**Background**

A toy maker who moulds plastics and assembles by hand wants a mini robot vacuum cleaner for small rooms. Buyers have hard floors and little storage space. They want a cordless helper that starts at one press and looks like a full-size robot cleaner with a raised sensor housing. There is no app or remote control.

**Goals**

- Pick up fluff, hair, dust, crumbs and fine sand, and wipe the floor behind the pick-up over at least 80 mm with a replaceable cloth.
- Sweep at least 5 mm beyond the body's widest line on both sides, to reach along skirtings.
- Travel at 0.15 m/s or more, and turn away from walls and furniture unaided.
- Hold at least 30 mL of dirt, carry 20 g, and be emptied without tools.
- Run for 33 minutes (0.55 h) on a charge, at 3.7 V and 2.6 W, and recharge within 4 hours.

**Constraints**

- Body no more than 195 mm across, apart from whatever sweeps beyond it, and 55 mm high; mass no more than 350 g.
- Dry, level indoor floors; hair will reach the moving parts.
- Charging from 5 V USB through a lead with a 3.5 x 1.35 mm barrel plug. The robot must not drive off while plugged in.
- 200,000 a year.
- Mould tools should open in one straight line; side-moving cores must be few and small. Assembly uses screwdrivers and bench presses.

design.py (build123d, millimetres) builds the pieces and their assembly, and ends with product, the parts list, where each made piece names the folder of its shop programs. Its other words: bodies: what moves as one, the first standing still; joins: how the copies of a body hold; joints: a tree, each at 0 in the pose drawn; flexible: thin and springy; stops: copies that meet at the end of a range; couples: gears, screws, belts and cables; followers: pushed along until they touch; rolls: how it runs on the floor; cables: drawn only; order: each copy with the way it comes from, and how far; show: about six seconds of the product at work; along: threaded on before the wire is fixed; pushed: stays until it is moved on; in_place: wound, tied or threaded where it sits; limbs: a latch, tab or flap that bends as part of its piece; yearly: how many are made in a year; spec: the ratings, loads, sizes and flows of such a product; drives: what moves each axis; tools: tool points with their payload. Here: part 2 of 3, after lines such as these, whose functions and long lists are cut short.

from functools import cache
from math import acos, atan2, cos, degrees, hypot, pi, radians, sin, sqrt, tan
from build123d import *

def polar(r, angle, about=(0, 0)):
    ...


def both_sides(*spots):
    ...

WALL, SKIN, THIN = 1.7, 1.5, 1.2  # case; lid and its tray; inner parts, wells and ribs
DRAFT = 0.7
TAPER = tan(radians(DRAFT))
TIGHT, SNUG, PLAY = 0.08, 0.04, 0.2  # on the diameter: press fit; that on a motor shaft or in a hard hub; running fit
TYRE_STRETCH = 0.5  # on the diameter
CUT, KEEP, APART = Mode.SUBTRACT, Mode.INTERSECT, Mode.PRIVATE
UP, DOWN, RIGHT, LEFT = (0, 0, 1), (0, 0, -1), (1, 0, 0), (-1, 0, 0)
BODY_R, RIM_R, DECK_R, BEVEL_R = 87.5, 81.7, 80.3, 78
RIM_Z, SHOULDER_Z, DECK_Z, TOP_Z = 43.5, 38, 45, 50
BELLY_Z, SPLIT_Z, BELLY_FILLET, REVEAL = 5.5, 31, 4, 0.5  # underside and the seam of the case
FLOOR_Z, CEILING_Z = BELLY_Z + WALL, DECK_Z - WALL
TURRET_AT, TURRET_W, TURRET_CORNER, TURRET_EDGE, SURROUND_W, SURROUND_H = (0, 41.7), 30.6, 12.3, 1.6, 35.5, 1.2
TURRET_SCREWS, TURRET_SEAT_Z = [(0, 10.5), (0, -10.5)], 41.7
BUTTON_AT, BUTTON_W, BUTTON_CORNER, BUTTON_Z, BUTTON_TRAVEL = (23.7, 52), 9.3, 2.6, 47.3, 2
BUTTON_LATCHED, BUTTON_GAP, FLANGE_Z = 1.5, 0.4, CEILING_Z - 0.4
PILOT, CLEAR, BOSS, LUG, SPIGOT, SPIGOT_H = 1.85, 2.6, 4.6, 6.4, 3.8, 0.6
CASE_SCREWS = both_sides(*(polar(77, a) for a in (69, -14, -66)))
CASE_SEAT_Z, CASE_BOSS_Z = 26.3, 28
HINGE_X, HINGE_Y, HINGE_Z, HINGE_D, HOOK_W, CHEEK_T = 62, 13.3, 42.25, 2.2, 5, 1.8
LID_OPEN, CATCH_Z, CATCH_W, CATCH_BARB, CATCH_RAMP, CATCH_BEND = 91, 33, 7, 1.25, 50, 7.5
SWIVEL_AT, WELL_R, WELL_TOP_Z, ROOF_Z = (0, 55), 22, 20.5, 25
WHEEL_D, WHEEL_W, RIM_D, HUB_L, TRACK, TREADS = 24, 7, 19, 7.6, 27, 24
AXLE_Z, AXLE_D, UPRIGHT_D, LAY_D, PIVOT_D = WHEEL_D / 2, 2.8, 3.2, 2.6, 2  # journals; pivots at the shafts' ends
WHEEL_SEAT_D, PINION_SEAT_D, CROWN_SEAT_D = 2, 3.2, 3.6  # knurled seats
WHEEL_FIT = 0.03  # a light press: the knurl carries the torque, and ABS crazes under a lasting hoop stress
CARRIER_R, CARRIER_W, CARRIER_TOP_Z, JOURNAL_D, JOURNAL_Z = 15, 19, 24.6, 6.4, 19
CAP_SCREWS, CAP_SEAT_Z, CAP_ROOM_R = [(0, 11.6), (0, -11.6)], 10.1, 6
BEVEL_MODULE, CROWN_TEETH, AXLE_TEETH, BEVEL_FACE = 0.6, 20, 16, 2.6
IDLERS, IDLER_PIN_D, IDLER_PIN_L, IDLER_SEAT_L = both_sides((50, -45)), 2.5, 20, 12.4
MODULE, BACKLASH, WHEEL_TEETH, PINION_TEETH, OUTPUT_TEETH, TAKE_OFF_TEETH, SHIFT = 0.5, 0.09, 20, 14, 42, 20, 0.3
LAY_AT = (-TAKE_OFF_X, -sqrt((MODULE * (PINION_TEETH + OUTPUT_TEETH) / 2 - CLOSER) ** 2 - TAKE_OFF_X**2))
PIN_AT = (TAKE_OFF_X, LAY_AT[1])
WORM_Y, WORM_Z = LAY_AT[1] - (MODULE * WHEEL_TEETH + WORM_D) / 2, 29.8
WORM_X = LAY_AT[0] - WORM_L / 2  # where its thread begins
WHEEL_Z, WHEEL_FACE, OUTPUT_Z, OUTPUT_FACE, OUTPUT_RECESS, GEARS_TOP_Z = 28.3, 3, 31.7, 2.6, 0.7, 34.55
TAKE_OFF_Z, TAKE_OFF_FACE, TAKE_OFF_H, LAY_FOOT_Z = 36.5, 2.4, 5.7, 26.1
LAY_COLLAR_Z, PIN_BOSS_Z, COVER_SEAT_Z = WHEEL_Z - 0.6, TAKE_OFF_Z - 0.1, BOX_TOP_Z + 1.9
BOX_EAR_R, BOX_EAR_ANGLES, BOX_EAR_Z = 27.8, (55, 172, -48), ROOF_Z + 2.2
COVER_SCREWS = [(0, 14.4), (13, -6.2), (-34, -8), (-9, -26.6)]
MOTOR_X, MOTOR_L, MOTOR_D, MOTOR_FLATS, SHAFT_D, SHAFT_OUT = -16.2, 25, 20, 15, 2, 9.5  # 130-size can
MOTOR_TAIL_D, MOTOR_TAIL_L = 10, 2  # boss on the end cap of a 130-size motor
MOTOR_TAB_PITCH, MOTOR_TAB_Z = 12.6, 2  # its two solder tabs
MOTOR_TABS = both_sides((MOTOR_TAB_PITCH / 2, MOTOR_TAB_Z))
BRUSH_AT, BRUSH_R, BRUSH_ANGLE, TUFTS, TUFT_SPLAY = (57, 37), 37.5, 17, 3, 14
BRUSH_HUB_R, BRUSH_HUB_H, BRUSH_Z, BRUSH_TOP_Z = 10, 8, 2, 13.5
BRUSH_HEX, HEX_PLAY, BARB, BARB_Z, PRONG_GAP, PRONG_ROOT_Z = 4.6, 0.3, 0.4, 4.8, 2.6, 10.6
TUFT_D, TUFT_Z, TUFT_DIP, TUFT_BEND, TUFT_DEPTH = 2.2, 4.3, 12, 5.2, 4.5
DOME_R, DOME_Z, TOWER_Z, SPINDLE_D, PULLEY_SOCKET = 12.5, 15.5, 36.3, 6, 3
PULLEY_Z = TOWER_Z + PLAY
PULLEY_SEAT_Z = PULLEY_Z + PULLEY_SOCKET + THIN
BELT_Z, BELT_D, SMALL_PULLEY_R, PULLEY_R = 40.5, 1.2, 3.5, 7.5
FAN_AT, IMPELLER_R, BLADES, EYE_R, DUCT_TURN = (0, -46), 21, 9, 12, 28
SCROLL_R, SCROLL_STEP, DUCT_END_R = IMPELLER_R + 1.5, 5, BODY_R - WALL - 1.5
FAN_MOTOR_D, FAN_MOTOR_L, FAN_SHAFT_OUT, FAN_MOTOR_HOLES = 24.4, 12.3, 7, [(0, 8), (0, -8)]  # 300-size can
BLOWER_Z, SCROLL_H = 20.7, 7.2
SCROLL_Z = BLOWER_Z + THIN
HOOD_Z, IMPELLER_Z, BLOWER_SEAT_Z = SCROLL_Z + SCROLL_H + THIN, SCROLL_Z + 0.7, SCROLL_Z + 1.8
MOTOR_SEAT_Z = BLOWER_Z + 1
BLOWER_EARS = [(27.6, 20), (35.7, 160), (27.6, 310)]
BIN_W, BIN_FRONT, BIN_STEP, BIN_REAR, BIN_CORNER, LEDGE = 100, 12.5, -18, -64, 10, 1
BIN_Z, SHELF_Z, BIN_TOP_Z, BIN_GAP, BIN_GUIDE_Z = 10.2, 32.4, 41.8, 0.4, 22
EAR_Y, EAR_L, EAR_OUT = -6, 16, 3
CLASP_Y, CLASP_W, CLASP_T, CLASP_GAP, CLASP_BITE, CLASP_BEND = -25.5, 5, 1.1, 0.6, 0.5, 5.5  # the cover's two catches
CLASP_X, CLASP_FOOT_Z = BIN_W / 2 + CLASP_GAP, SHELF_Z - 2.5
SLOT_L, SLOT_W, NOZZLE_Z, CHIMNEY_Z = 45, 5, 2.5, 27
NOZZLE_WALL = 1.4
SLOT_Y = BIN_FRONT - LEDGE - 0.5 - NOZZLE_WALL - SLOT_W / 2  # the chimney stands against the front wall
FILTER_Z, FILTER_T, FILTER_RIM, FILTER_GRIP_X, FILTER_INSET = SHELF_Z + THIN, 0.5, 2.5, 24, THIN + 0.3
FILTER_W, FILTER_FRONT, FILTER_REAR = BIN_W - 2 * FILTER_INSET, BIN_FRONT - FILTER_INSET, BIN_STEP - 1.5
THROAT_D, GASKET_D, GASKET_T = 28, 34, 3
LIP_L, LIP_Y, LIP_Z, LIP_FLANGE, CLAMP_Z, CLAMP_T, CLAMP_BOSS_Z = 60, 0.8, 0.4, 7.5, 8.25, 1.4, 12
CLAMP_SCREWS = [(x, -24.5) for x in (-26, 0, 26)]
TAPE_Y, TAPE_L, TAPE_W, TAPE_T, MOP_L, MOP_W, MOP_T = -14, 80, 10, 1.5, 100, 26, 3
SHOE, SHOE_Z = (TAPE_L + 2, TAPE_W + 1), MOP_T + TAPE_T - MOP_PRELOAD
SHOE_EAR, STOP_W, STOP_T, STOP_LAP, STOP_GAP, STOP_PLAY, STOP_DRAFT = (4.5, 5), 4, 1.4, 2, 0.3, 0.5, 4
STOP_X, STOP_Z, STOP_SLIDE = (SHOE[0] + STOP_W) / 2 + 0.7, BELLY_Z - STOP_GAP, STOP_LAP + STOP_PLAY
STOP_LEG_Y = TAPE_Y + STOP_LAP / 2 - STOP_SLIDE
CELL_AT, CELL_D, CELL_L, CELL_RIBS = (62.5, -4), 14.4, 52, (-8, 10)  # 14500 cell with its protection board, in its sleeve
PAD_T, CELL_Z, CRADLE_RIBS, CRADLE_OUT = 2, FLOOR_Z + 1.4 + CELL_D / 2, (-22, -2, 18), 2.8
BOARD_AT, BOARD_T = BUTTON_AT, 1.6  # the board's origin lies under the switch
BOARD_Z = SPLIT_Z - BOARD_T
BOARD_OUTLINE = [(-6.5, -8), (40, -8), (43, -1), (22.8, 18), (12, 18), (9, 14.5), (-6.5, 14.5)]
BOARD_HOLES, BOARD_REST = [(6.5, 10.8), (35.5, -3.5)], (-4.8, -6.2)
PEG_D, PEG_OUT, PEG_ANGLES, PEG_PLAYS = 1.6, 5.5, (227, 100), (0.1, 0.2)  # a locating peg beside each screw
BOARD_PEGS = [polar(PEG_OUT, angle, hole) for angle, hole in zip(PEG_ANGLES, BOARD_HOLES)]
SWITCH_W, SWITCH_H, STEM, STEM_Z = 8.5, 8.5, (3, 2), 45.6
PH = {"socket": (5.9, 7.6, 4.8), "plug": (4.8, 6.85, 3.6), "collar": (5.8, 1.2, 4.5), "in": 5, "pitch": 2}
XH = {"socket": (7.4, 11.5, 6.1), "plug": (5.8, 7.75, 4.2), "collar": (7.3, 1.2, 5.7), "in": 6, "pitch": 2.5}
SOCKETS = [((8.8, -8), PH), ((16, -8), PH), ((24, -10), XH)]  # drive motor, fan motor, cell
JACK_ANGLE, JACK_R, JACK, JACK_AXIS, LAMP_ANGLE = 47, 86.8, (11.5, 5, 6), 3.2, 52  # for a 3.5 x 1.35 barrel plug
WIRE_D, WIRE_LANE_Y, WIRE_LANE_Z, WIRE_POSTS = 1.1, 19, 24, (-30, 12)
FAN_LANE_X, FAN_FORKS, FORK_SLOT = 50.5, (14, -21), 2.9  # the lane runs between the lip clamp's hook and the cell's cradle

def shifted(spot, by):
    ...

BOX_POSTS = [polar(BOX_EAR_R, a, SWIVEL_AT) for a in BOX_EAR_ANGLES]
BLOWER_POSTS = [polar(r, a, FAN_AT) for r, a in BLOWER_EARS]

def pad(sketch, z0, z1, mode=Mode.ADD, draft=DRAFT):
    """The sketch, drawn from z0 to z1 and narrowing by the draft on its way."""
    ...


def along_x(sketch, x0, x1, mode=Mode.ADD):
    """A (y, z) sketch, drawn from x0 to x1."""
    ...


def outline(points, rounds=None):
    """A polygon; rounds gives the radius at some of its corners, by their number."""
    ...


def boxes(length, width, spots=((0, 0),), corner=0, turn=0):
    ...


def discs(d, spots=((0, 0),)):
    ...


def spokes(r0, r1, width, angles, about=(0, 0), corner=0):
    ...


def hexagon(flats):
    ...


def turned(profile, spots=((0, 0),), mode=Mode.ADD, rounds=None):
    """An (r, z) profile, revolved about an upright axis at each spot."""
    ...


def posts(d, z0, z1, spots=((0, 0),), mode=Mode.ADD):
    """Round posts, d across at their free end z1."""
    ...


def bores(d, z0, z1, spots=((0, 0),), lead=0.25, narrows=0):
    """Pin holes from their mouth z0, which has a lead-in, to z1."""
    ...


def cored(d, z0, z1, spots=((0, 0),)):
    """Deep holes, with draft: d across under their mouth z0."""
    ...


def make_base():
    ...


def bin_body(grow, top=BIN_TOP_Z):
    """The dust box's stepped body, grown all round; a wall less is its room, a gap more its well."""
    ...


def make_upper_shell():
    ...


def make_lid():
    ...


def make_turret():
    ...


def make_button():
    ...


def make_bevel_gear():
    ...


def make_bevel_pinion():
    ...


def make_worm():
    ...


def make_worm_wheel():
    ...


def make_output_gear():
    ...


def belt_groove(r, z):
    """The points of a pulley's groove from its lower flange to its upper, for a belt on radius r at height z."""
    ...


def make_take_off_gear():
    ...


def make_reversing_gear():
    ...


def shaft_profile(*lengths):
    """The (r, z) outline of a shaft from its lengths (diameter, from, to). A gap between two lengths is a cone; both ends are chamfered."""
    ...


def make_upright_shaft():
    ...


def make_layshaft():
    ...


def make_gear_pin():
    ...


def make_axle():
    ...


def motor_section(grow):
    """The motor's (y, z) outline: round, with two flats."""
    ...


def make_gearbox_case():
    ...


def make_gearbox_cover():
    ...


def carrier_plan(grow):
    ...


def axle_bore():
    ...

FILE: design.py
@cache
def make_carrier():
    with BuildPart() as carrier:
        pad(carrier_plan(0), AXLE_Z, CARRIER_TOP_Z)
        pad(carrier_plan(-THIN), AXLE_Z, CARRIER_TOP_Z - 1.3, CUT)
        # two dry thrust pads: their friction on the well's roof and the grip of both tyres hold the course
        with BuildSketch(mode=APART) as pads:
            Circle(CARRIER_R - 0.5)
            Circle(CARRIER_R - 2.3, mode=CUT)
            Rectangle(CARRIER_W - 3, 3 * CARRIER_R, mode=KEEP)
        pad(pads.sketch, CARRIER_TOP_Z, ROOF_Z, draft=0)
        posts(JOURNAL_D + 2.8, CARRIER_TOP_Z - 1, JOURNAL_Z)
        posts(JOURNAL_D + PLAY, CARRIER_TOP_Z, JOURNAL_Z, mode=CUT)
        posts(BOSS + 0.4, CARRIER_TOP_Z - 1, AXLE_Z, CAP_SCREWS)
        posts(SPIGOT, AXLE_Z, AXLE_Z - SPIGOT_H, CAP_SCREWS)
        cored(PILOT, AXLE_Z - SPIGOT_H, CARRIER_TOP_Z - 2, CAP_SCREWS)
        add(axle_bore(), mode=CUT)
    return carrier.part


@cache
def make_carrier_cap():
    with BuildPart() as cap:
        pad(carrier_plan(0), AXLE_Z, CAP_SEAT_Z)
        for grow, mode in ((THIN, Mode.ADD), (0, CUT)):  # bulge round the bevel pinion
            with BuildPart(mode=mode):
                along_x(discs(2 * (CAP_ROOM_R + grow), [(0, AXLE_Z)]), -CARRIER_W, CARRIER_W)
                pad(boxes(CARRIER_W + 2 * (grow - THIN), 2 * CARRIER_R), AXLE_Z, 0, KEEP)
        bores(SPIGOT + PLAY, AXLE_Z, AXLE_Z - SPIGOT_H - 0.1, CAP_SCREWS, 0.15)
        bores(CLEAR, CAP_SEAT_Z, AXLE_Z, CAP_SCREWS, 0)
        add(axle_bore(), mode=CUT)
    return cap.part


def tyre_seat():
    """The rim's outside from one side to the other, with the ridge that keeps the tyre on."""
    r, w = RIM_D / 2, WHEEL_W / 2
    return [(r - 0.05, -w), (r, -1.2), (r + 0.4, -0.7), (r + 0.42, 0), (r + 0.4, 0.7), (r, 1.2), (r - 0.05, w)]


def wheel(bore):
    hub, rim = IDLER_PIN_D / 2 + 1.4, RIM_D / 2 - THIN
    side = [(rim, WHEEL_W / 2), (rim - 0.1, 0.7), (hub + 0.1, 0.7), (hub, HUB_L / 2), (0, HUB_L / 2)]
    with BuildPart() as body:
        turned([*((r, -z) for r, z in side[::-1]), *tyre_seat(), *side])
        for way in (1, -1):
            pad(spokes(hub - 0.3, rim + 0.3, 1, range(0, 360, 72)), 0, way * (WHEEL_W / 2 - 0.8))
        for way in (1, -1):
            bores(bore, way * HUB_L / 2, 0, lead=0.2)
    return body.part


@cache
def make_drive_wheel():
    return wheel(WHEEL_SEAT_D - WHEEL_FIT)


@cache
def make_free_wheel():
    return wheel(IDLER_PIN_D + PLAY)


@cache
def make_tyre():
    r, w = WHEEL_D / 2, WHEEL_W / 2
    seat = [(radius - TYRE_STRETCH / 2, z) for radius, z in tyre_seat()]
    with BuildPart() as tyre:
        turned([*seat, (r, w), (r, -w)], rounds={len(seat): 1.5, len(seat) + 1: 1.5})
        for z0, z1 in ((w, 0.6), (-w, -0.6)):
            pad(spokes(r - 0.5, r + 1, 0.9, [360 * (k + 0.5) / TREADS for k in range(TREADS)]), z0, z1, CUT, 0)
    return tyre.part


# Side brushes


def barb_section(z, out):
    """The spindle's hexagon with its two ends on x moved out."""
    corner, half = BRUSH_HEX / sqrt(3), BRUSH_HEX / 2
    right = [(corner / 2 + out, -half), (corner + out, 0), (corner / 2 + out, half)]
    return Pos(0, 0, z) * outline([*right, *((-x, -y) for x, y in right)])


@cache
def make_spindle():
    journal = lambda z: (SPINDLE_D / 2 - (z - DOME_Z) * TAPER, z)
    collar, waist, top = SPINDLE_D / 2 + 1.3, 1.8, PULLEY_Z + PULLEY_SOCKET
    with BuildPart() as spindle:
        turned([(0, BRUSH_TOP_Z), (collar, BRUSH_TOP_Z), (collar, DOME_Z - PLAY), journal(DOME_Z - PLAY), journal(DOME_Z + 3.4), (waist, DOME_Z + 3.8),
                (waist, TOWER_Z - 4.4), journal(TOWER_Z - 4), journal(PULLEY_Z), (0, PULLEY_Z)])
        pad(hexagon(BRUSH_HEX), PULLEY_Z, top, draft=0)
        chamfer(spindle.faces().sort_by(Axis.Z)[-1].edges(), 0.3)
        cored(PILOT, top, top - 5.8)
        # two prongs whose barbs click into the brush hub; a pull of about 10 N takes the brush off
        loft([barb_section(z, out) for z, out in ((BRUSH_TOP_Z, 0), (BARB_Z, 0), (BARB_Z - 0.5, BARB), (BARB_Z - 0.8, BARB), (BARB_Z - 2.1, -0.3))], ruled=True)
        slit = outline([(-PRONG_GAP / 2, 0), (PRONG_GAP / 2, 0), (PRONG_GAP / 2, PRONG_ROOT_Z), (-PRONG_GAP / 2, PRONG_ROOT_Z)], {2: 0.8, 3: 0.8})
        extrude(Plane.XZ * slit, BRUSH_HEX, both=True, mode=CUT)
        # two pockets core out the collar
        pocket = boxes(1.8, 5.4, [(0, DOME_Z - 1)], 0.5)
        for side in (1, -1):
            extrude(Plane.XZ.offset(side * collar) * pocket, side * (0.7 - collar), taper=1, mode=CUT)
    return spindle.part


@cache
def make_brush_pulley():
    z, seat, flange, hub, rim = BELT_Z - PULLEY_Z, PULLEY_SEAT_Z - PULLEY_Z, PULLEY_R + 0.9, BRUSH_HEX / 2 + 1.7, PULLEY_R - 1.8
    with BuildPart() as pulley:
        turned([(0, 0), (hub - 0.05, 0), (hub, z - 1.5), (flange, z - 1.5), *belt_groove(PULLEY_R, z), (flange, z + 1.5), (rim, z + 1.5), (rim - 0.1, seat), (0, seat)])
        pad(spokes(2.9, rim + 0.3, 1, range(0, 360, 90)), seat - 0.3, z + 1.2)
        pad(hexagon(BRUSH_HEX - SNUG), 0, PULLEY_SOCKET, CUT, 0)  # the hexagon carries the torque; the screw only holds it down
        bores(CLEAR, PULLEY_SOCKET, seat, lead=0)
    return pulley.part


def tuft_seats():
    """Each tuft's place in the hub: at the mouth of its hole, x pointing out along it."""
    return [Rot(Z=360 * k / TUFTS) * Pos(BRUSH_HUB_R, 0, TUFT_Z - BRUSH_Z) * Rot(Y=TUFT_DIP) for k in range(TUFTS)]


@cache
def make_brush_hub(drilled=True):
    r, height, ledge = BRUSH_HUB_R, BRUSH_TOP_Z - PLAY - BRUSH_Z, BARB_Z - BRUSH_Z
    with BuildPart() as hub:
        turned([(0, 0.5), (r - 4, 0.5), (r - 3, 0), (r - 0.15, 0), (r, BRUSH_HUB_H), (r - THIN, BRUSH_HUB_H), (r - THIN - 0.15, 1.9), (0, 1.9)], rounds={3: 0.8})
        posts(BRUSH_HEX + 3.6, 1.5, height)
        pad(spokes(3.5, r - 0.7, TUFT_D + 1.8, range(0, 360, 360 // TUFTS)), 1.5, TUFT_Z - BRUSH_Z + 3)
        pad(hexagon(BRUSH_HEX + HEX_PLAY), height, ledge, CUT, 0.6)
        posts(BRUSH_HEX + 1.8, 0, ledge, mode=CUT)  # room for the spindle's barbs
        if drilled:
            point = TUFT_D / 2 / tan(radians(59))
            hole = revolve(outline([(1, 0), (1, TUFT_D / 2), (-TUFT_DEPTH, TUFT_D / 2), (-TUFT_DEPTH - point, 0)]), Axis.X, mode=APART)
            with Locations(*tuft_seats()):
                add(hole, mode=CUT)
    return hub.part


@cache
def make_tuft():
    """Nylon filaments that leave the hub as one bundle and splay into two sheaves, bent up by the floor; drawn as 24 strands."""
    length, neck, strand, strands = (BRUSH_R - BRUSH_HUB_R) / cos(radians(TUFT_DIP)), 7, 0.56, 24
    spread = tan(radians(TUFT_SPLAY))
    with BuildPart() as tuft:
        along_x(discs(TUFT_D + TIGHT), -TUFT_DEPTH, 0.3)
        loft([Plane.YZ.offset(0.3) * discs(TUFT_D + TIGHT), Plane.YZ.offset(neck) * boxes(2 * neck * spread + 2.4, 2.1, corner=0.5)])
        hairs = []
        for k in range(strands):
            side = 2 * k / (strands - 1) - 1
            fan = side * 0.88 + (0.12 if side > 0 else -0.12)
            root = Vector(neck - 0.4, side * (neck * spread + 0.6), (k % 3 - 1) * 0.62)
            way = Vector(1, fan * spread * 1.05, tan(radians(TUFT_BEND)) - (k % 3 - 1) * 0.018)
            hairs.append(Solid.make_cylinder(strand / 2, length - neck + 0.4 - (k * 7 % 4) * 0.45, Plane(root, z_dir=way)))
        add(hairs)
    return tuft.part


BELT_FROM = shifted(PIN_AT, SWIVEL_AT)
BELT_SPAN = hypot(BRUSH_AT[0] - BELT_FROM[0], BRUSH_AT[1] - BELT_FROM[1])
BELT_ANGLE = degrees(atan2(BRUSH_AT[1] - BELT_FROM[1], BRUSH_AT[0] - BELT_FROM[0]))


def make_belt():
    wrap = degrees(acos((SMALL_PULLEY_R - PULLEY_R) / BELT_SPAN))
    small, large = ([polar(r, a, at) for a in (wrap, mid, -wrap)] for r, at, mid in ((SMALL_PULLEY_R, (0, 0), 180), (PULLEY_R, (BELT_SPAN, 0), 0)))
    with BuildPart() as belt:
        with BuildLine() as path:
            Line(small[0], large[0])
            ThreePointArc(*large)
            Line(large[2], small[2])
            ThreePointArc(*small[::-1])
        with BuildSketch(Plane(path.line @ 0, z_dir=path.line % 0)):
            Circle(BELT_D / 2)
        sweep()
    return belt.part


# Blower, about the fan's axis


def volute(grow, reach):
    """Plan of the scroll and its duct, which ends at the radius reach from the robot's centre."""
    r, far = SCROLL_R, -70
    left, tongue = -r - 2 * SCROLL_STEP, -10
    tip = (tongue, -sqrt(r**2 - tongue**2))
    with BuildSketch() as plan:
        with BuildLine():
            RadiusArc(tip, (r, 0), -r)
            ThreePointArc((r, 0), (-SCROLL_STEP, r + SCROLL_STEP), (left, 0))
            Polyline((left, 0), (left, far), (tongue + 17, far), tip)
        make_face()
        fillet(plan.vertices().sort_by_distance((*tip, 0))[0], 2.2)
        if grow:
            offset(amount=grow, kind=Kind.INTERSECTION)
    with BuildSketch() as sketch:
        add(plan.sketch, rotation=DUCT_TURN)
        with Locations((-FAN_AT[0], -FAN_AT[1])):
            Circle(reach, mode=KEEP)
    return sketch.sketch


def blower_ears(z0, z1):
    for r, angle in BLOWER_EARS:
        pad(spokes(r - 7, r + LUG / 2, LUG, [angle], corner=LUG / 2 - 0.2), z0, z1, draft=0)
    bores(CLEAR, z1, z0, [polar(r, angle) for r, angle in BLOWER_EARS], 0)


def scroll_body():
    return pad(volute(THIN, DUCT_END_R), SCROLL_Z, HOOD_Z, APART)


def scroll_room():
    return pad(volute(0, BODY_R + 2), SCROLL_Z, SCROLL_Z + SCROLL_H, APART)


def curved_vanes(r0, r1, sweep_back, width, count):
    """Vanes from radius r0 to r1 whose outer ends trail clockwise by sweep_back."""
    spine = Edge.make_three_point_arc(polar(r0, 0), polar((r0 + r1) / 2, -0.62 * sweep_back), polar(r1, -sweep_back))
    front, back = ([spine @ t + (spine % t).cross(Vector(UP)) * side * width / 2 for t in (0, 0.5, 1)] for side in (1, -1))
    with BuildSketch() as vane:
        with BuildLine():
            ThreePointArc(*front)
            Line(front[2], back[2])
            ThreePointArc(*back[::-1])
            Line(back[0], front[0])
        make_face()
    with BuildSketch() as sketch:
        with PolarLocations(0, count):
            add(vane.sketch)
    return sketch.sketch


@cache
def make_blower_floor():
    with BuildPart() as floor:
        pad(volute(THIN, DUCT_END_R), BLOWER_Z, SCROLL_Z, draft=0)
        blower_ears(BLOWER_Z, SCROLL_Z)
        r = FAN_MOTOR_D / 2 + PLAY / 2  # collar that centres the motor
        turned([(r, BLOWER_Z), (r, BLOWER_Z - 2.2), (r + 0.3, BLOWER_Z - 2.5), (r + THIN, BLOWER_Z - 2.5), (r + THIN + 0.1, BLOWER_Z)])
        bores(6.4, BLOWER_Z, SCROLL_Z)
        bores(2.3, SCROLL_Z, BLOWER_Z, FAN_MOTOR_HOLES, 0)
        bores(4.4, SCROLL_Z, MOTOR_SEAT_Z, FAN_MOTOR_HOLES, 0)
    return floor.part


@cache
def make_scroll():
    with BuildPart() as scroll:
        add(scroll_body())
        blower_ears(SCROLL_Z, BLOWER_SEAT_Z)
        add(scroll_room(), mode=CUT)
        r = THROAT_D / 2  # collar inside the gasket
        turned([(r - 1.1, HOOD_Z), (r - 1, HOOD_Z + THIN), (r - 0.1, HOOD_Z + THIN), (r, HOOD_Z)])
        with BuildSketch(mode=APART) as eye:
            Circle(EYE_R)
            Circle(2.5, mode=CUT)
            add(curved_vanes(2, EYE_R + 1, 50, 1.1, 7), mode=CUT)
        pad(eye.sketch, HOOD_Z, HOOD_Z - THIN, CUT, 0)
    return scroll.part


@cache
def make_impeller():
    height, crown = SCROLL_H - 1.4, 2.5  # the back disc is dished over the motor's screws
    with BuildPart() as impeller:
        pad(curved_vanes(9.5, IMPELLER_R - 0.6, 48, 1.15, BLADES), 0.5, height, draft=1)
        turned([(0, 0), (13, 0), (10.7, crown - 0.5), (0, crown - 0.5)], mode=CUT)
        turned([(0, 0.4), (2.5, 0.4), (2.6, crown - 1), (10.5, crown - 1), (12.4, 0), (IMPELLER_R, 0), (IMPELLER_R, 1), (12.8, 1), (10.9, crown),
                (3.4, crown), (2.4, crown + 0.8), (2.2, height + 0.2), (0, height + 0.2)])
        bores(SHAFT_D - SNUG, 0.4, BLOWER_Z + FAN_SHAFT_OUT - IMPELLER_Z)  # blind: the shaft's end sets its height
    return impeller.part


# Dust box, filter, scraper and mop


def air_slot():
    """The passage up the nozzle and its chimney."""
    return pad(boxes(SLOT_L + 0.6, SLOT_W + 0.6, [(0, SLOT_Y)], 2), CHIMNEY_Z, NOZZLE_Z, APART)


@cache
def make_dust_box():
    with BuildPart() as box:
        add(bin_body(0))
        add(bin_body(-THIN), mode=CUT)
        # nozzle below, chimney above: dust that has come over its edge can't fall back
        pad(boxes(SLOT_L + 2 * NOZZLE_WALL, SLOT_W + 2 * NOZZLE_WALL, [(0, SLOT_Y)], 3.2), BIN_Z, NOZZLE_Z)
        pad(boxes(SLOT_L + 3.4, SLOT_W + 2.6, [(0, SLOT_Y - 0.4)], 1), BIN_Z + 0.5, CHIMNEY_Z, draft=0.55)
        add(air_slot(), mode=CUT)
        # outlet to the blower; stops behind the filter, which lies on the ledge over the dust; an ear on each side to lift the box by
        bores(THROAT_D, FILTER_Z, SHELF_Z, [FAN_AT], 0.4)
        pad(boxes(6, THIN, both_sides((BIN_W / 2 - 12, FILTER_REAR - PLAY - THIN / 2))), FILTER_Z, FILTER_Z + 2.5)
        with BuildSketch(mode=APART) as ears:
            add(boxes(BIN_W + 2 * EAR_OUT, EAR_L, [(0, EAR_Y)], 2))
            Rectangle(BIN_W - THIN, BIN_W, mode=CUT)
        pad(ears.sketch, BIN_TOP_Z, BIN_TOP_Z - SKIN)
    return box.part


def clasp_section(points):
    """An (x, z) outline drawn across the width of the cover's catch, on both sides."""
    with BuildPart() as clasps:
        extrude(Plane.XZ.offset(-CLASP_Y) * outline(points), CLASP_W, both=True)
        pad(boxes(10, CLASP_W, [(CLASP_X, CLASP_Y)]), BIN_TOP_Z + THIN, CLASP_FOOT_Z, KEEP)
        mirror(about=Plane.YZ)
    return clasps.part


BARB_X = BIN_W / 2 - (BIN_TOP_Z - SHELF_Z) * TAPER - CLASP_BITE
CLASP_FACE = [(BARB_X, SHELF_Z - CLASP_BITE - 0.05), (CLASP_X, SHELF_Z - CLASP_BITE - 0.05 + CLASP_X - BARB_X), (CLASP_X + 0.1, BIN_TOP_Z + THIN)]


def clasp_windows():
    """The openings through which the cavity forms the inner faces and ramps of the catches."""
    return clasp_section([*CLASP_FACE, (BARB_X - 0.2, BIN_TOP_Z + THIN)])


@cache
def make_dust_cover():
    plan = lambda inset: boxes(BIN_W - 2 * inset, BIN_FRONT - BIN_REAR - 2 * inset, [(0, (BIN_FRONT + BIN_REAR) / 2)], BIN_CORNER - inset)
    back = CLASP_X + CLASP_T
    with BuildPart() as cover:
        pad(plan(0), BIN_TOP_Z, BIN_TOP_Z + THIN, draft=0)
        pad(boxes(22, 10, [(0, BIN_REAR)], 4), BIN_TOP_Z, BIN_TOP_Z + THIN, draft=0)  # thumb tab
        with BuildPart():  # lip that plugs into the box
            pad(plan(THIN + PLAY), BIN_TOP_Z, BIN_TOP_Z - 2.5, draft=2)
            pad(plan(2 * THIN + PLAY), BIN_TOP_Z - 2.5, BIN_TOP_Z, CUT)
        # two catches hook under the box's shelf with ramps of 45 degrees; about 5 N at the thumb tab lifts the cover off
        pad(boxes(2 * back + 1.6, CLASP_W + 6, [(0, CLASP_Y)], 1.5), BIN_TOP_Z, BIN_TOP_Z + THIN, draft=0)
        add(clasp_section([*CLASP_FACE, (back + 0.1, BIN_TOP_Z + THIN), (back - 0.05, CLASP_FOOT_Z), (CLASP_X + 0.1, CLASP_FOOT_Z), (BARB_X, SHELF_Z - 0.8)]))
        add(clasp_windows(), mode=CUT)
    return cover.part


def filter_corners(inset=0):
    """(x, y, radius) of the filter's outline."""
    x, front, rear = FILTER_W / 2 - inset, FILTER_FRONT - inset, FILTER_REAR + inset
    return [(-x, rear, 1), (x, rear, 1), (x, front, BIN_CORNER - FILTER_INSET - inset), (-x, front, BIN_CORNER - FILTER_INSET - inset)]


def filter_plan(inset=0):
    corners = filter_corners(inset)
    return outline([corner[:2] for corner in corners], {k: corner[2] for k, corner in enumerate(corners)})


@cache
def make_filter_frame():
    """It roofs the dust with the mesh, 2000 mm2 and dirty side down; a closed strip over the chimney turns the jet back into the box."""
    middle, span = (FILTER_FRONT + FILTER_REAR) / 2, FILTER_FRONT - FILTER_REAR - FILTER_RIM
    with BuildPart() as frame:
        with BuildSketch():
            add(filter_plan())
            add(filter_plan(FILTER_RIM), mode=CUT)
            add(boxes(2 * FILTER_GRIP_X, SLOT_W + 1, [(0, SLOT_Y)]))
            add(boxes(2, span, [(x, middle) for x in (-FILTER_GRIP_X, 0, FILTER_GRIP_X)]))
        extrude(amount=THIN)
        # two fins to lift it by, which the cover holds down
        pad(boxes(1.1, span - 4, both_sides((FILTER_GRIP_X, middle))), BIN_TOP_Z - FILTER_Z - FILTER_T, THIN, draft=-DRAFT)
    return frame.part


def cut_sheet(sketch, thickness):
    with BuildPart() as sheet:
        extrude(sketch, thickness)
    return sheet.part


CELL_PAD, SOFT_CORNER = (8, 36), 2


def make_filter():
    return cut_sheet(filter_plan(), FILTER_T)


def make_gasket():
    """Soft polyurethane foam: squeezed by 30 %, it presses the dust box up with 1.2 N."""
    return cut_sheet(discs(GASKET_D) - discs(THROAT_D), GASKET_T)


def make_cell_pad():
    return cut_sheet(boxes(*CELL_PAD, corner=SOFT_CORNER), PAD_T)


def make_mop():
    return cut_sheet(boxes(MOP_L, MOP_W, corner=SOFT_CORNER), MOP_T)


def make_hook_tape():
    return cut_sheet(boxes(TAPE_L, TAPE_W), TAPE_T)


LIP_SECTION = [(-0.35, LIP_Z), (0.35, LIP_Z), (THIN / 2, BELLY_Z), (THIN / 2, FLOOR_Z + THIN), (-LIP_FLANGE, FLOOR_Z + THIN),
               (-LIP_FLANGE, FLOOR_Z), (-THIN / 2, FLOOR_Z), (-THIN / 2, BELLY_Z)]


def make_scraper_lip():
    with BuildPart() as lip:
        along_x(outline(LIP_SECTION), -LIP_L / 2, LIP_L / 2)
    return lip.part


def stop_blocks():
    """The clamp's two hooks before their mouths are cut."""
    plan = boxes(STOP_W, STOP_T + STOP_SLIDE, both_sides((STOP_X, STOP_LEG_Y + (STOP_SLIDE - STOP_T) / 2)))
    return pad(plan, STOP_Z - STOP_T, CLAMP_Z + CLAMP_T, APART, -STOP_DRAFT)


def stop_windows():
    """The hooks' mouths, each with a lead-in, and the openings over them through which the cavity forms them."""
    top, ramp = CLAMP_Z + CLAMP_T, STOP_LEG_Y + STOP_SLIDE - 0.4
    mouth = outline([(STOP_LEG_Y, STOP_Z), (ramp, STOP_Z), (ramp + 1, STOP_Z - 1), (ramp + 1, top), (STOP_LEG_Y - 0.1, top)])
    with BuildPart() as windows:
        add(stop_blocks())
        along_x(mouth, -BODY_R, BODY_R, KEEP)
    return windows.part


@cache
def make_lip_clamp():
    front, rear = LIP_Y + 1.3, CLAMP_SCREWS[0][1] - 4.5
    cups = lambda d: boxes(d, d + STOP_SLIDE, [shifted(spot, (0, STOP_SLIDE / 2)) for spot in CLAMP_SCREWS], d / 2 - 0.2)
    with BuildPart() as clamp:
        pad(boxes(LIP_L + 4, front - rear, [(0, (front + rear) / 2)], 2), CLAMP_Z, CLAMP_Z + CLAMP_T)
        # hooks for the mop's shoe, each under a lug
        pad(boxes(2 * STOP_X + STOP_W + 4, 10, [(0, STOP_LEG_Y)], 1.5), CLAMP_Z, CLAMP_Z + CLAMP_T)
        add(stop_blocks())
        add(stop_windows(), mode=CUT)
        # oblong cups: the clamp is set down behind its place, and slid forward until they meet the base's bosses
        pad(cups(BOSS + 2.7), CLAMP_Z + 1, CLAMP_BOSS_Z + 1.3)
        pad(cups(BOSS + 0.4), CLAMP_Z, CLAMP_BOSS_Z, CUT)
        bores(CLEAR, CLAMP_BOSS_Z + 1.3, CLAMP_BOSS_Z, CLAMP_SCREWS, 0)
    return clamp.part


# Board and bought parts


def make_board():
    with BuildPart() as board:
        extrude(outline(BOARD_OUTLINE), BOARD_T)
        bores(CLEAR + 0.1, BOARD_T, 0, BOARD_HOLES, 0)
        for peg, play in zip(BOARD_PEGS, PEG_PLAYS):
            bores(PEG_D + play, BOARD_T, 0, [peg], 0)
    return board.part


def make_drive_motor():
    """Along x, the middle of its front face at the origin."""
    with BuildPart() as motor:
        along_x(motor_section(0), -MOTOR_L, 0)
        along_x(discs(6), 0, 1.6)
        along_x(discs(MOTOR_TAIL_D), -MOTOR_L - MOTOR_TAIL_L, -MOTOR_L)
        along_x(boxes(0.4, 2, MOTOR_TABS), -MOTOR_L - 3, -MOTOR_L)
        along_x(discs(SHAFT_D + 0.05), -MOTOR_L, 2, CUT)
    return motor.part


def make_drive_motor_shaft():
    with BuildPart() as rotor:
        along_x(discs(SHAFT_D), -MOTOR_L + 0.05, SHAFT_OUT)
    return rotor.part


def make_fan_motor():
    with BuildPart() as motor:
        turned([(0, -FAN_MOTOR_L - 0.8), (3.2, -FAN_MOTOR_L - 0.8), (3.2, -FAN_MOTOR_L), (FAN_MOTOR_D / 2, -FAN_MOTOR_L), (FAN_MOTOR_D / 2, 0),
                (3.1, 0), (3.1, 0.8), (0, 0.8)], rounds={4: 0.6})
        pad(boxes(4, 1.6, [(FAN_MOTOR_D / 2, y) for y in (-1.6, 1.6)]), -FAN_MOTOR_L + 0.4, -FAN_MOTOR_L + 0.8, draft=0)
        bores(SHAFT_D + 0.05, 0.8, -FAN_MOTOR_L, lead=0)
        bores(2, 0, -2.6, FAN_MOTOR_HOLES, 0)
    return motor.part


def make_fan_motor_shaft():
    with BuildPart() as rotor:
        turned(shaft_profile((SHAFT_D, 0, FAN_MOTOR_L + FAN_SHAFT_OUT)))
    return rotor.part


def make_cell():
    with BuildPart() as cell:
        Cylinder(CELL_D / 2, CELL_L, rotation=(90, 0, 0))
        fillet(cell.edges().filter_by(GeomType.CIRCLE), 0.8)
    return cell.part


def make_switch():
    with BuildPart() as body:
        pad(boxes(SWITCH_W, SWITCH_W), 0, SWITCH_H, draft=0)
        pad(boxes(STEM[0] + 1.5, STEM[1] + 1.5), SWITCH_H, 2, CUT, 0)
    return body.part


def make_switch_stem():
    with BuildPart() as stem:
        pad(boxes(STEM[0] + 1.4, STEM[1] + 1.4), 2 + BUTTON_TRAVEL, CEILING_Z - 1.5 - SPLIT_Z, draft=0)
        pad(boxes(*STEM), SWITCH_H, STEM_Z - SPLIT_Z, draft=0)
    return stem.part


def make_jack():
    """Its mouth at the origin, facing +x."""
    with BuildPart() as jack:
        Box(*JACK, align=(Align.MAX, Align.CENTER, Align.MIN))
        along_x(discs(3.8, [(0, JACK_AXIS)]), -8.5, 0, CUT)
        along_x(discs(1.3, [(0, JACK_AXIS)]), -8.5, -1)
    return jack.part


def socket_of(series):
    """Its mouth at the origin, facing -y; the slot in its roof takes the plug's key."""
    size, (width, _, height) = series["socket"], series["plug"]
    with BuildPart() as socket:
        Box(*size, align=(Align.CENTER, Align.MIN, Align.MIN))
        with Locations((0, 0, size[2] / 2)):
            Box(width, series["in"], height, align=(Align.CENTER, Align.MIN, Align.CENTER), mode=CUT)
            Box(1.6, 4, size[2], align=(Align.CENTER, Align.MIN, Align.MIN), mode=CUT)
    return socket.part


def plug_of(series):
    (width, length, height), axis = series["plug"], series["socket"][2] / 2
    with BuildPart() as plug:
        with Locations((0, series["in"] - length, axis)):
            Box(width + 0.02, length, height + 0.02, align=(Align.CENTER, Align.MIN, Align.CENTER))
            Box(*series["collar"], align=(Align.CENTER, Align.MIN, Align.CENTER))
        with Locations((0, 0, axis)):
            Box(1.4, 3.8, axis, align=(Align.CENTER, Align.MIN, Align.MIN))
    return plug.part


def make_socket():
    return socket_of(PH)


def make_plug():
    return plug_of(PH)


def make_cell_socket():
    return socket_of(XH)


def make_cell_plug():
    return plug_of(XH)


def make_idler_pin():
    with BuildPart() as pin:
        turned(shaft_profile((IDLER_PIN_D, 0, IDLER_PIN_L)))
    return pin.part

def screw(d, length, head_d, head_h, point):
    """A pan-head screw with a cross recess, its bearing face at the origin."""
    with BuildPart() as body:
        turned([(0, -length), (0.1 * d if point > 1 else 0.38 * d, -length), (d / 2, point - length), (d / 2, 0), (head_d / 2, 0), (head_d / 2, head_h), (0, head_h)],
               rounds={5: 0.42 * head_h})
        pad(spokes(-0.55 * d, 0.55 * d, 0.22 * d, (0, 90)), head_h, head_h / 2, CUT, 0)
    return body.part


def mesh_angle(teeth, mate_teeth, mate_angle, toward):
    """How a gear must be turned to mesh with a mate that sees it in the direction toward."""
    return toward + 180 + 180 / teeth - (mate_angle - toward) * mate_teeth / teeth


OUTPUT_ANGLE = mesh_angle(OUTPUT_TEETH, PINION_TEETH, 0, degrees(atan2(-LAY_AT[1], -LAY_AT[0])))

if __name__ == "__main__":
    swivel, fan, board = Pos(SWIVEL_AT), Pos(FAN_AT), Pos(*BOARD_AT, SPLIT_Z)
    lay, reverse, motor = swivel * Pos(LAY_AT), swivel * Pos(PIN_AT), swivel * Pos(MOTOR_X, WORM_Y, WORM_Z)
    across, upward = Rot(Y=90), Rot(X=180)
    axle = swivel * Pos(0, 0, AXLE_Z) * across
    wheels = [axle * Pos(0, 0, TRACK / 2), axle * Pos(0, 0, -TRACK / 2), *(Pos(x, y, AXLE_Z) * across for x, y in IDLERS)]
    brushes = [Pos(spot) * Rot(Z=angle) for spot, angle in zip(both_sides(BRUSH_AT), (BRUSH_ANGLE, 180 - BRUSH_ANGLE))]
    belts = [Pos(*spot, BELT_Z) * Rot(Z=angle) for spot, angle in zip(both_sides(BELT_FROM), (BELT_ANGLE, 180 - BELT_ANGLE))]
    belt, socket, plug, idler_pin = make_belt(), make_socket(), make_plug(), make_idler_pin()
    case_screw, short_screw, long_screw = screw(2.6, 8, 4.9, 2.16, 2.08), screw(2.3, 6, 4.4, 1.91, 1.84), screw(2.3, 8, 4.4, 1.91, 1.84)
    motor_screw = screw(2, 3, 4, 1.6, 0.24)
    assembly = Compound(children=[
        Location() * make_base(),  # Base-1
        Location() * make_upper_shell(),  # Upper shell-1
        Location() * make_lid(),  # Lid-1
        Pos(*TURRET_AT, DECK_Z) * make_turret(),  # Turret-1
        Pos(*BUTTON_AT, FLANGE_Z) * make_button(),  # Button-1
        swivel * make_gearbox_case(),  # Gearbox case-1
        swivel * make_gearbox_cover(),  # Gearbox cover-1
        motor * make_drive_motor(),  # Drive motor-1
        motor * make_drive_motor_shaft(),  # Drive motor shaft-1
        swivel * Pos(WORM_X, WORM_Y, WORM_Z) * across * Rot(Z=90) * make_worm(),  # Worm-1
        lay * make_layshaft(),  # Layshaft-1
        lay * Pos(0, 0, WHEEL_Z) * make_worm_wheel(),  # Worm wheel-1
        lay * Pos(0, 0, TAKE_OFF_Z) * make_take_off_gear(),  # Take-off gear-1
        reverse * Pos(0, 0, TAKE_OFF_Z) * Rot(Z=mesh_angle(TAKE_OFF_TEETH, TAKE_OFF_TEETH, 0, 0)) * make_reversing_gear(),  # Reversing gear-1
        reverse * make_gear_pin(),  # Gear pin-1
        swivel * make_upright_shaft(),  # Upright shaft-1
        swivel * Pos(0, 0, OUTPUT_Z) * Rot(Z=OUTPUT_ANGLE) * make_output_gear(),  # Output gear-1
        swivel * Pos(0, 0, AXLE_Z) * make_bevel_gear(),  # Bevel gear-1
        swivel * make_carrier(),  # Carrier-1
        swivel * make_carrier_cap(),  # Carrier cap-1
        axle * make_axle(),  # Axle-1
        axle * Rot(Z=180 / AXLE_TEETH) * make_bevel_pinion(),  # Bevel pinion-1
        *[place * make_drive_wheel() for place in wheels[:2]],  # Drive wheel
        *[place * make_free_wheel() for place in wheels[2:]],  # Free wheel
        *[place * make_tyre() for place in wheels],  # Tyre
        *[place * Pos(0, 0, -IDLER_PIN_L / 2) * idler_pin for place in wheels[2:]],  # Idler pin
        *[place * make_spindle() for place in brushes],  # Spindle
        *[place * Pos(0, 0, PULLEY_Z) * make_brush_pulley() for place in brushes],  # Brush pulley
        *[place * Pos(0, 0, BRUSH_Z) * make_brush_hub() for place in brushes],  # Brush hub
        *[place * Pos(0, 0, BRUSH_Z) * seat * make_tuft() for place in brushes for seat in tuft_seats()],  # Tuft
        *[place * belt for place in belts],  # Belt
        fan * make_blower_floor(),  # Blower floor-1
        fan * make_scroll(),  # Scroll-1
        fan * Pos(0, 0, IMPELLER_Z) * make_impeller(),  # Impeller-1
        fan * Pos(0, 0, BLOWER_Z) * make_fan_motor(),  # Fan motor-1
        fan * Pos(0, 0, BLOWER_Z - FAN_MOTOR_L) * make_fan_motor_shaft(),  # Fan motor shaft-1
        fan * Pos(0, 0, HOOD_Z) * make_gasket(),  # Gasket-1
        Location() * make_dust_box(),  # Dust box-1
        Location() * make_dust_cover(),  # Dust cover-1
        Pos(0, 0, FILTER_Z) * make_filter(),  # Filter-1
        Pos(0, 0, FILTER_Z + FILTER_T) * make_filter_frame(),  # Filter frame-1
        Pos(0, LIP_Y) * make_scraper_lip(),  # Scraper lip-1
        Location() * make_lip_clamp(),  # Lip clamp-1
        Pos(0, TAPE_Y, SHOE_Z - TAPE_T) * make_hook_tape(),  # Hook tape-1
        Pos(0, TAPE_Y) * make_mop(),  # Mop-1
        Pos(*CELL_AT, FLOOR_Z) * make_cell_pad(),  # Cell pad-1
        Pos(*CELL_AT, CELL_Z) * make_cell(),  # Cell-1
        Pos(*BOARD_AT, BOARD_Z) * make_board(),  # Board-1
        board * make_switch(),  # Switch-1
        board * make_switch_stem(),  # Switch stem-1
        Pos(*polar(JACK_R, JACK_ANGLE), SPLIT_Z) * Rot(Z=JACK_ANGLE) * make_jack(),  # Charging jack-1
        *[board * Pos(spot) * socket for spot, _ in SOCKETS[:2]],  # Socket
        *[board * Pos(spot) * plug for spot, _ in SOCKETS[:2]],  # Plug
        board * Pos(SOCKETS[2][0]) * make_cell_socket(),  # Cell socket-1
        board * Pos(SOCKETS[2][0]) * make_cell_plug(),  # Cell plug-1
        *[Pos(*spot, CASE_SEAT_Z) * upward * case_screw for spot in CASE_SCREWS],  # Case screw
        *[Pos(*shifted(spot, TURRET_AT), TURRET_SEAT_Z) * upward * short_screw for spot in TURRET_SCREWS],  # Turret screw
        *[swivel * Pos(*spot, COVER_SEAT_Z) * short_screw for spot in COVER_SCREWS],  # Cover screw
        *[swivel * Pos(*spot, CAP_SEAT_Z) * upward * short_screw for spot in CAP_SCREWS],  # Cap screw
        *[place * Pos(0, 0, PULLEY_SEAT_Z) * short_screw for place in brushes],  # Pulley screw
        *[Pos(*spot, BOX_EAR_Z) * long_screw for spot in BOX_POSTS],  # Gearbox screw
        *[Pos(*spot, BLOWER_SEAT_Z) * long_screw for spot in BLOWER_POSTS],  # Blower screw
        *[fan * Pos(*spot, MOTOR_SEAT_Z) * motor_screw for spot in FAN_MOTOR_HOLES],  # Motor screw
        *[Pos(*spot, CLAMP_BOSS_Z + 1.3) * short_screw for spot in CLAMP_SCREWS],  # Clamp screw
        *[board * Pos(spot) * long_screw for spot in BOARD_HOLES],  # Board screw
    ])


def copies(piece, *numbers):
    return [f"{piece}-{n}" for n in numbers]


def made(folder, material, finish, **more):
    return {"folder": folder, "material": material, "finish": finish, **more}


def put(names, way=UP, travel=50, **more):
    return {"put": [names] if isinstance(names, str) else names, "from": way, "travel": travel, **more}


def hinge(name, at, axis, on="frame", **more):
    return {"name": name, "type": "hinge", "on": on, "moves": name, "at": at, "axis": axis, **more}


def slide(name, at, axis, travel, on="frame", **more):
    return {"name": name, "type": "slide", "on": on, "moves": name, "at": at, "axis": axis, "range": [0, travel], **more}


def wire_pair(socket, *way):
    """A red and a black lead from a plug. way: (point, heading, distance apart), the first two of the pair's middle, the red lead on the right of it."""
    spot, series = SOCKETS[socket]
    x, y = shifted(spot, BOARD_AT)
    way = [((x, y + series["in"] - series["plug"][1], SPLIT_Z + series["socket"][2] / 2), (0, -1, 0), series["pitch"]), *way]
    leads = []
    for side, colour in ((1, "red"), (-1, "black")):
        through = []
        for at, heading, apart in way:
            right = Vector(heading).cross(Vector(UP)).normalized()
            through.append(["frame", list(Vector(at) + right * side * apart / 2), list(heading)])
        leads.append({"d": WIRE_D, "finish": f"{colour} plastic", "through": through})
    return leads


WHITE, BLACK, GREY, NATURAL = "#e4e4e1 plastic", "black plastic", "#b9bdc4 plastic", "#f3f1e8 plastic"
DRIVE_MOTOR = "brushed DC motor, 130 size, 3.7 V 1 W, 8000 rpm at 0.6 mN m, with knurled shaft and suppression capacitor"
FAN_MOTOR = "brushed DC motor, 300 size, 3.7 V 1.7 W, 11000 rpm at 0.9 mN m, with knurled shaft"
SWITCH = "self-locking push switch 8.5 x 8.5, 2 poles, 30 V 0.1 A, with return spring"
MOTOR_RPM, MOTOR_RATED, MOTOR_STALL = 8000, 0.0006, 0.002  # N m
FAN_RPM, FAN_RATED, FAN_STALL = 11000, 0.0009, 0.003
TO_SWIVEL = WHEEL_TEETH * OUTPUT_TEETH / PINION_TEETH
TO_AXLE = TO_SWIVEL * AXLE_TEETH / CROWN_TEETH
TAB_X, TAB_Y = MOTOR_X - MOTOR_L - 3, SWIVEL_AT[1] + WORM_Y
PAIR = WIRE_D + 0.1
PLUGS, PLUGS_SOCKETS = [*copies("Plug", 1, 2), "Cell plug-1"], [*copies("Socket", 1, 2), "Cell socket-1"]
COVER_FREED = {"lid": LID_OPEN, "right clasp": CLASP_BEND, "left clasp": CLASP_BEND}

product = {
    "name": "Mini floor-sweeping robot",
    "yearly": 200000,
    "pieces": {
        "Base": made("base", "ABS", WHITE),
        "Upper shell": made("upper_shell", "ABS", WHITE),
        "Lid": made("lid", "ABS", WHITE),
        "Turret": made("turret", "ABS", WHITE),
        "Button": made("button", "ABS", WHITE),
        "Gearbox case": made("gearbox_case", "PA6", BLACK),
        "Gearbox cover": made("gearbox_cover", "PA6", BLACK),
        "Worm": made("worm", "PA6", NATURAL),
        "Worm wheel": made("worm_wheel", "acetal (POM)", NATURAL),
        "Output gear": made("output_gear", "PA6", NATURAL),
        "Take-off gear": made("take_off_gear", "PA6", NATURAL),
        "Reversing gear": made("reversing_gear", "acetal (POM)", NATURAL),
        "Bevel gear": made("bevel_gear", "acetal (POM)", NATURAL),
        "Bevel pinion": made("bevel_pinion", "PA6", NATURAL),
        "Layshaft": made("layshaft", "cold-heading steel C10C", "nickel"),
        "Gear pin": made("gear_pin", "cold-heading steel C10C", "nickel"),
        "Upright shaft": made("upright_shaft", "cold-heading steel C10C", "nickel"),
        "Axle": made("axle", "cold-heading steel C10C", "nickel"),
        "Carrier": made("carrier", "ABS", BLACK),
        "Carrier cap": made("carrier_cap", "ABS", BLACK),
        "Drive wheel": made("drive_wheel", "ABS", BLACK),
        "Free wheel": made("free_wheel", "ABS", BLACK),
        "Tyre": made("tyre", "TPE", "black rubber"),
        "Spindle": made("spindle", "acetal (POM)", NATURAL),
        "Brush pulley": made("brush_pulley", "acetal (POM)", NATURAL),
        "Brush hub": made("brush_hub", "PP", BLACK),
        "Blower floor": made("blower_floor", "ABS", BLACK),
        "Scroll": made("scroll", "ABS", BLACK),
        "Impeller": made("impeller", "PP", BLACK),
        "Gasket": made("gasket", "foam", "dark grey foam"),
        "Dust box": made("dust_box", "ABS", GREY),
        "Dust cover": made("dust_cover", "ABS", GREY),
        "Filter": made("filter", "fabric", "white fabric"),
        "Filter frame": made("filter_frame", "ABS", GREY),
        "Scraper lip": made("scraper_lip", "TPE", "light grey rubber"),
        "Lip clamp": made("lip_clamp", "ABS", BLACK),
        "Mop": made("mop", "felt", "white felt"),
        "Cell pad": made("cell_pad", "foam", "dark grey foam"),
        "Board": made("board", "FR4", "green"),
        "Drive motor": {"bought": DRIVE_MOTOR, "finish": "zinc steel", "material": "steel", "grams": 16.2},
        "Drive motor shaft": {"bought": DRIVE_MOTOR, "finish": "steel", "material": "steel", "grams": 0.8},
        "Fan motor": {"bought": FAN_MOTOR, "finish": "zinc steel", "material": "steel", "grams": 20.5,
                      "threads": [{"male": False, "d": 2, "pitch": 0.4, "from": [*spot, 0], "to": [*spot, -2.6]} for spot in FAN_MOTOR_HOLES]},
        "Fan motor shaft": {"bought": FAN_MOTOR, "finish": "steel", "material": "steel", "grams": 0.5},
        "Cell": {"bought": "lithium-ion cell 14500, 3.7 V 400 mAh, with protection circuit, PTC thermistor and leads", "finish": "#1565d8 plastic", "grams": 16},
        "Switch": {"bought": SWITCH, "finish": BLACK, "grams": 0.7},
        "Switch stem": {"bought": SWITCH, "finish": "white plastic", "grams": 0.2},
        "Charging jack": {"bought": "DC jack 3.5 x 1.35 for boards, with break contact, 5 V 2 A", "finish": BLACK, "grams": 0.6},
        "Socket": {"bought": "JST PH socket, 2 poles, side entry, 2 A", "finish": "white plastic", "grams": 0.2},
        "Plug": {"bought": "JST PH plug, 2 poles, 2 A", "finish": "white plastic", "grams": 0.1},
        "Cell socket": {"bought": "JST XH socket, 2 poles, side entry, 3 A", "finish": "white plastic", "grams": 0.4},
        "Cell plug": {"bought": "JST XH plug, 2 poles, 3 A", "finish": "white plastic", "grams": 0.2},
        "Belt": {"bought": "round drive belt 1.2 x 41, silicone 70 Shore A, fitted with 8% stretch", "finish": "light grey rubber", "material": "silicone", "grams": 0.2},
        "Tuft": {"bought": "tuft of nylon bristles 0.2 x 33", "finish": BLACK, "material": "PA6", "grams": 0.15, "flexible": True},
        "Hook tape": {"bought": "self-adhesive hook tape 10 x 80", "finish": "black fabric", "material": "fabric", "grams": 0.4},
        "Idler pin": {"bought": "ISO2338 2.5x20"},
        "Case screw": {"bought": "TAPPING 2.6x8"},
        **{name: {"bought": "TAPPING 2.3x6"} for name in ("Turret screw", "Cover screw", "Cap screw", "Pulley screw", "Clamp screw")},
        **{name: {"bought": "TAPPING 2.3x8"} for name in ("Gearbox screw", "Blower screw", "Board screw")},
        "Motor screw": {"bought": "ISO7045 M2x3"},  # with a locking patch on its thread
    },
    "bodies": {
        "frame": ["Base-1"],
        "worm": ["Drive motor shaft-1", "Worm-1"],
        "layshaft": ["Layshaft-1", "Worm wheel-1", "Take-off gear-1"],
        "reversing gear": ["Reversing gear-1"],
        "upright shaft": ["Upright shaft-1", "Output gear-1", "Bevel gear-1"],
        "swivel": ["Carrier-1", "Carrier cap-1", *copies("Cap screw", 1, 2)],
        "axle": ["Axle-1", "Bevel pinion-1", *copies("Drive wheel", 1, 2), *copies("Tyre", 1, 2)],
        "right idler": ["Free wheel-1", "Tyre-3"],
        "left idler": ["Free wheel-2", "Tyre-4"],
        "right brush": ["Spindle-1", "Brush pulley-1", "Pulley screw-1", "Brush hub-1", *copies("Tuft", 1, 2, 3)],
        "left brush": ["Spindle-2", "Brush pulley-2", "Pulley screw-2", "Brush hub-2", *copies("Tuft", 4, 5, 6)],
        "fan": ["Fan motor shaft-1", "Impeller-1"],
        "button": ["Button-1", "Switch stem-1"],
        "lid": ["Lid-1"],
        "dust box": ["Dust box-1"],
        "filter": ["Filter frame-1", "Filter-1"],
        "dust cover": ["Dust cover-1"],
        "mop": ["Mop-1"],
    },
    "joins": [
        *([*pair, "press"] for pair in (
            ("Worm-1", "Drive motor shaft-1"), ("Worm wheel-1", "Layshaft-1"), ("Take-off gear-1", "Layshaft-1"), ("Gear pin-1", "Gearbox cover-1"),
            ("Output gear-1", "Upright shaft-1"), ("Bevel gear-1", "Upright shaft-1"), ("Bevel pinion-1", "Axle-1"),
            ("Impeller-1", "Fan motor shaft-1"), ("Button-1", "Switch stem-1"),
            *zip(copies("Brush pulley", 1, 2), copies("Spindle", 1, 2)),
            *((wheel, "Axle-1") for wheel in copies("Drive wheel", 1, 2)),
            *zip(copies("Tyre", 1, 2, 3, 4), copies("Drive wheel", 1, 2) + copies("Free wheel", 1, 2)))),
        *([*pair, "press"] for pair in zip(PLUGS, PLUGS_SOCKETS)),  # held by the socket's friction latch
        *([f"Tuft-{n + 1}", f"Brush hub-{n // TUFTS + 1}", "press"] for n in range(2 * TUFTS)),  # folded round a wire anchor that is driven in with it
        *([f"Brush hub-{n}", f"Spindle-{n}", "snap"] for n in (1, 2)),
        *([pin, "Base-1", "snap"] for pin in copies("Idler pin", 1, 2)),
        *([part, "Board-1", "solder"] for part in ("Switch-1", "Charging jack-1", *PLUGS_SOCKETS)),
        ["Gasket-1", "Scroll-1", "glue"], ["Cell pad-1", "Base-1", "glue"], ["Hook tape-1", "Base-1", "glue"],  # self-adhesive
        ["Filter-1", "Filter frame-1", "glue"],  # hot-melt, all round
    ],
    "joints": [
        hinge("swivel", [*SWIVEL_AT, JOURNAL_Z + 3], UP),
        hinge("axle", [*SWIVEL_AT, AXLE_Z], LEFT, "swivel"),
        hinge("upright shaft", [*SWIVEL_AT, ROOF_Z], UP),
        hinge("layshaft", [*shifted(LAY_AT, SWIVEL_AT), WORM_Z], DOWN),
        hinge("worm", [MOTOR_X, TAB_Y, WORM_Z], RIGHT),
        hinge("reversing gear", [*BELT_FROM, BELT_Z], UP),
        hinge("right brush", [*BRUSH_AT, ROOF_Z], UP),
        hinge("left brush", [-BRUSH_AT[0], BRUSH_AT[1], ROOF_Z], DOWN),
        hinge("fan", [*FAN_AT, BLOWER_Z], UP),
        hinge("right idler", [*IDLERS[0], AXLE_Z], LEFT),
        hinge("left idler", [*IDLERS[1], AXLE_Z], LEFT),
        slide("button", [*BUTTON_AT, CEILING_Z], DOWN, BUTTON_TRAVEL, holds_by=["Switch-1", "Switch stem-1"]),
        hinge("lid", [0, HINGE_Y, HINGE_Z], LEFT, range=[0, LID_OPEN], holds_by="hand", lifts_off=True,
              after={"catch": CATCH_BEND}),  # the pull on the lid bends the catch by its ramp
        slide("dust box", [0, SLOT_Y, SHELF_Z], UP, 45, comes_out=True, holds_by="hand", after={"lid": LID_OPEN}),
        slide("dust cover", [0, SLOT_Y, BIN_TOP_Z], UP, 20, "dust box", comes_out=True, holds_by="hand", after=COVER_FREED),
        slide("filter", [0, SLOT_Y, FILTER_Z], UP, 15, "dust box", comes_out=True, holds_by="hand", after={**COVER_FREED, "dust cover": 20}),
        slide("mop", [0, TAPE_Y, MOP_T], DOWN, 15, loose=True),  # it clings to the hook tape and is peeled off
    ],
    "limbs": [
        {"name": "catch", "of": "Lid-1", "box": [[-CATCH_W / 2 - 0.5, -DECK_R - CATCH_BARB, CATCH_Z - 3], [CATCH_W / 2 + 0.5, -DECK_R + 2, RIM_Z - 1.5]],
         "at": [0, -DECK_R + 0.6, RIM_Z - 1.5], "axis": RIGHT, "range": [0, CATCH_BEND]},
        *({"name": f"{name} clasp", "of": "Dust cover-1", "at": [side * (CLASP_X + CLASP_T / 2), CLASP_Y, BIN_TOP_Z - 0.1], "axis": [0, -side, 0], "range": [0, CLASP_BEND],
           "box": [[side * CLASP_X - 1.5, CLASP_Y - CLASP_W, CLASP_FOOT_Z - 0.5], [side * CLASP_X + 1.5, CLASP_Y + CLASP_W, BIN_TOP_Z - 0.1]]}
          for name, side in (("right", 1), ("left", -1))),
    ],
    "stops": [
        {"joint": "lid", "at": 0, "between": ["Lid-1", "Upper shell-1"]},
        {"joint": "lid", "at": LID_OPEN, "between": ["Lid-1", "Upper shell-1"]},
        {"joint": "button", "at": BUTTON_TRAVEL, "between": ["Switch stem-1", "Switch-1"]},
    ],
    "couples": [
        {"follows": "layshaft", "drive": "worm", "ratio": 1 / WHEEL_TEETH, "between": ["Worm wheel-1", "Worm-1"]},
        {"follows": "upright shaft", "drive": "layshaft", "ratio": PINION_TEETH / OUTPUT_TEETH, "between": ["Output gear-1", "Worm wheel-1"]},
        {"follows": "reversing gear", "drive": "layshaft", "ratio": 1, "between": ["Reversing gear-1", "Take-off gear-1"]},
        {"follows": "right brush", "drive": "reversing gear", "between": ["Brush pulley-1", "Reversing gear-1"], "belt": "Belt-1"},
        {"follows": "left brush", "drive": "layshaft", "between": ["Brush pulley-2", "Take-off gear-1"], "belt": "Belt-2"},
    ],
    # The bevel pair is a differential: the axle turns by the difference between the upright shaft and the swivel.
    "followers": [{"joint": "axle", "between": ["Bevel pinion-1", "Bevel gear-1"], "pushed": True}],
    "rolls": {"along": [0, 1, 0], "wheels": [["axle", "Tyre-1"], ["axle", "Tyre-2"], ["right idler", "Tyre-3"], ["left idler", "Tyre-4"]], "driven_by": "axle"},
    # One motor turns the axle (48 : 1; 167 rpm, 0.21 m/s) and both brushes (43 : 1; 187 rpm, against each other; the belts slip at 6 mN m).
    # Both wheels are fast on the axle, so the swivel holds its course up to a push of 0.7 N; open floor and mop ask 0.22 N.
    # The greased worm passes 55 %, just short of locking itself. Cruising asks 0.55 mN m of the motor.
    # When the body is blocked, the left wheel skids and the swivel turns (60 : 1; up to 133 rpm) with 0.85 mN m from the motor, for under a second.
    "drives": [
        {"joint": "worm", "by": ["Drive motor-1", "Drive motor shaft-1"], "rated": MOTOR_RATED, "peak": MOTOR_STALL, "speed": 6 * MOTOR_RPM, "brake": False},
        {"joint": "fan", "by": ["Fan motor-1", "Fan motor shaft-1"], "rated": FAN_RATED, "peak": FAN_STALL, "speed": 6 * FAN_RPM, "brake": False},
    ],
    "tools": [{"on": "Dust box-1", "at": [0, SLOT_Y, NOZZLE_Z], "payload_kg": 0.02}],
    # Rails: USB, 5 V 0.16 A, at the jack: feeds only the charger (4.2 V, 150 mA) and its lamp.
    #        Cell, 3.7 V, 0.7 A running and up to 2.5 A at a start: Cell plug-1 (3 A), a resettable fuse of 1.5 A, and a transistor of 4 A to the motors.
    # Drive motor, 0.25 A (0.9 A stalled): its own resettable fuse, which holds 0.35 A and trips at 0.7 A; Plug-1.
    # Fan motor, 0.45 A (1.3 A stalled): its own resettable fuse, which holds 0.5 A and trips at 1 A; Plug-2. All three pairs are 26 AWG.
    # The latching switch under the button is the stop. It carries only the transistor's gate current, in series with the jack's
    # break contact: with the charging plug in, the motors stay off whatever the switch says. No brakes, encoders or sensors.
    # The pairs are fixed in their forks with a dab of hot-melt glue, which is left out
    "cables": [
        *wire_pair(0, ((32, 31, 30), (-0.3, -1, -0.5), PAIR), ((19, WIRE_LANE_Y, WIRE_LANE_Z), (-1, 0, 0), PAIR), ((-42, WIRE_LANE_Y, WIRE_LANE_Z), (-1, 0, 0), PAIR),
                   ((-51, 25, 27), (0, 1, 1), PAIR), ((TAB_X, TAB_Y, WORM_Z + MOTOR_TAB_Z), (1, 0, 0), MOTOR_TAB_PITCH)),
        *wire_pair(1, ((41, 31, 24), (0, -0.5, -1), 2), *(((FAN_LANE_X, y, FLOOR_Z + 1), (0, -1, 0), PAIR) for y in (FAN_FORKS[0] + 1, FAN_FORKS[1] - 1)),
                   ((40.5, -30.5, FLOOR_Z + 1), (-0.9, -1, 0), 2),
                   ((FAN_MOTOR_D / 2 + 2, FAN_AT[1], BLOWER_Z - FAN_MOTOR_L + 0.6), (-1, 0, 0), 3.2)),
        *wire_pair(2, ((51, 31, 27), (0.7, -1, -0.9), PAIR), ((CELL_AT[0] - 1, CELL_AT[1] + CELL_L / 2, CELL_Z + 3.5), (0.3, -1, -0.3), 2)),
    ],
    "order": [
        {"group": "upright", "steps": [put("Upright shaft-1"), put("Bevel gear-1")]},
        {"group": "layshaft", "steps": [put("Layshaft-1"), put("Worm wheel-1")]},
        {"group": "drive motor", "steps": [put(["Drive motor-1", "Drive motor shaft-1"]), put("Worm-1", RIGHT)]},
        *({"group": f"drive wheel {n}", "steps": [put(f"Drive wheel-{n}"), put(f"Tyre-{n}", RIGHT)]} for n in (1, 2)),
        {"group": "axle", "steps": [put("Axle-1"), put("Bevel pinion-1", RIGHT), put("@drive wheel 1", RIGHT), put("@drive wheel 2", LEFT)]},
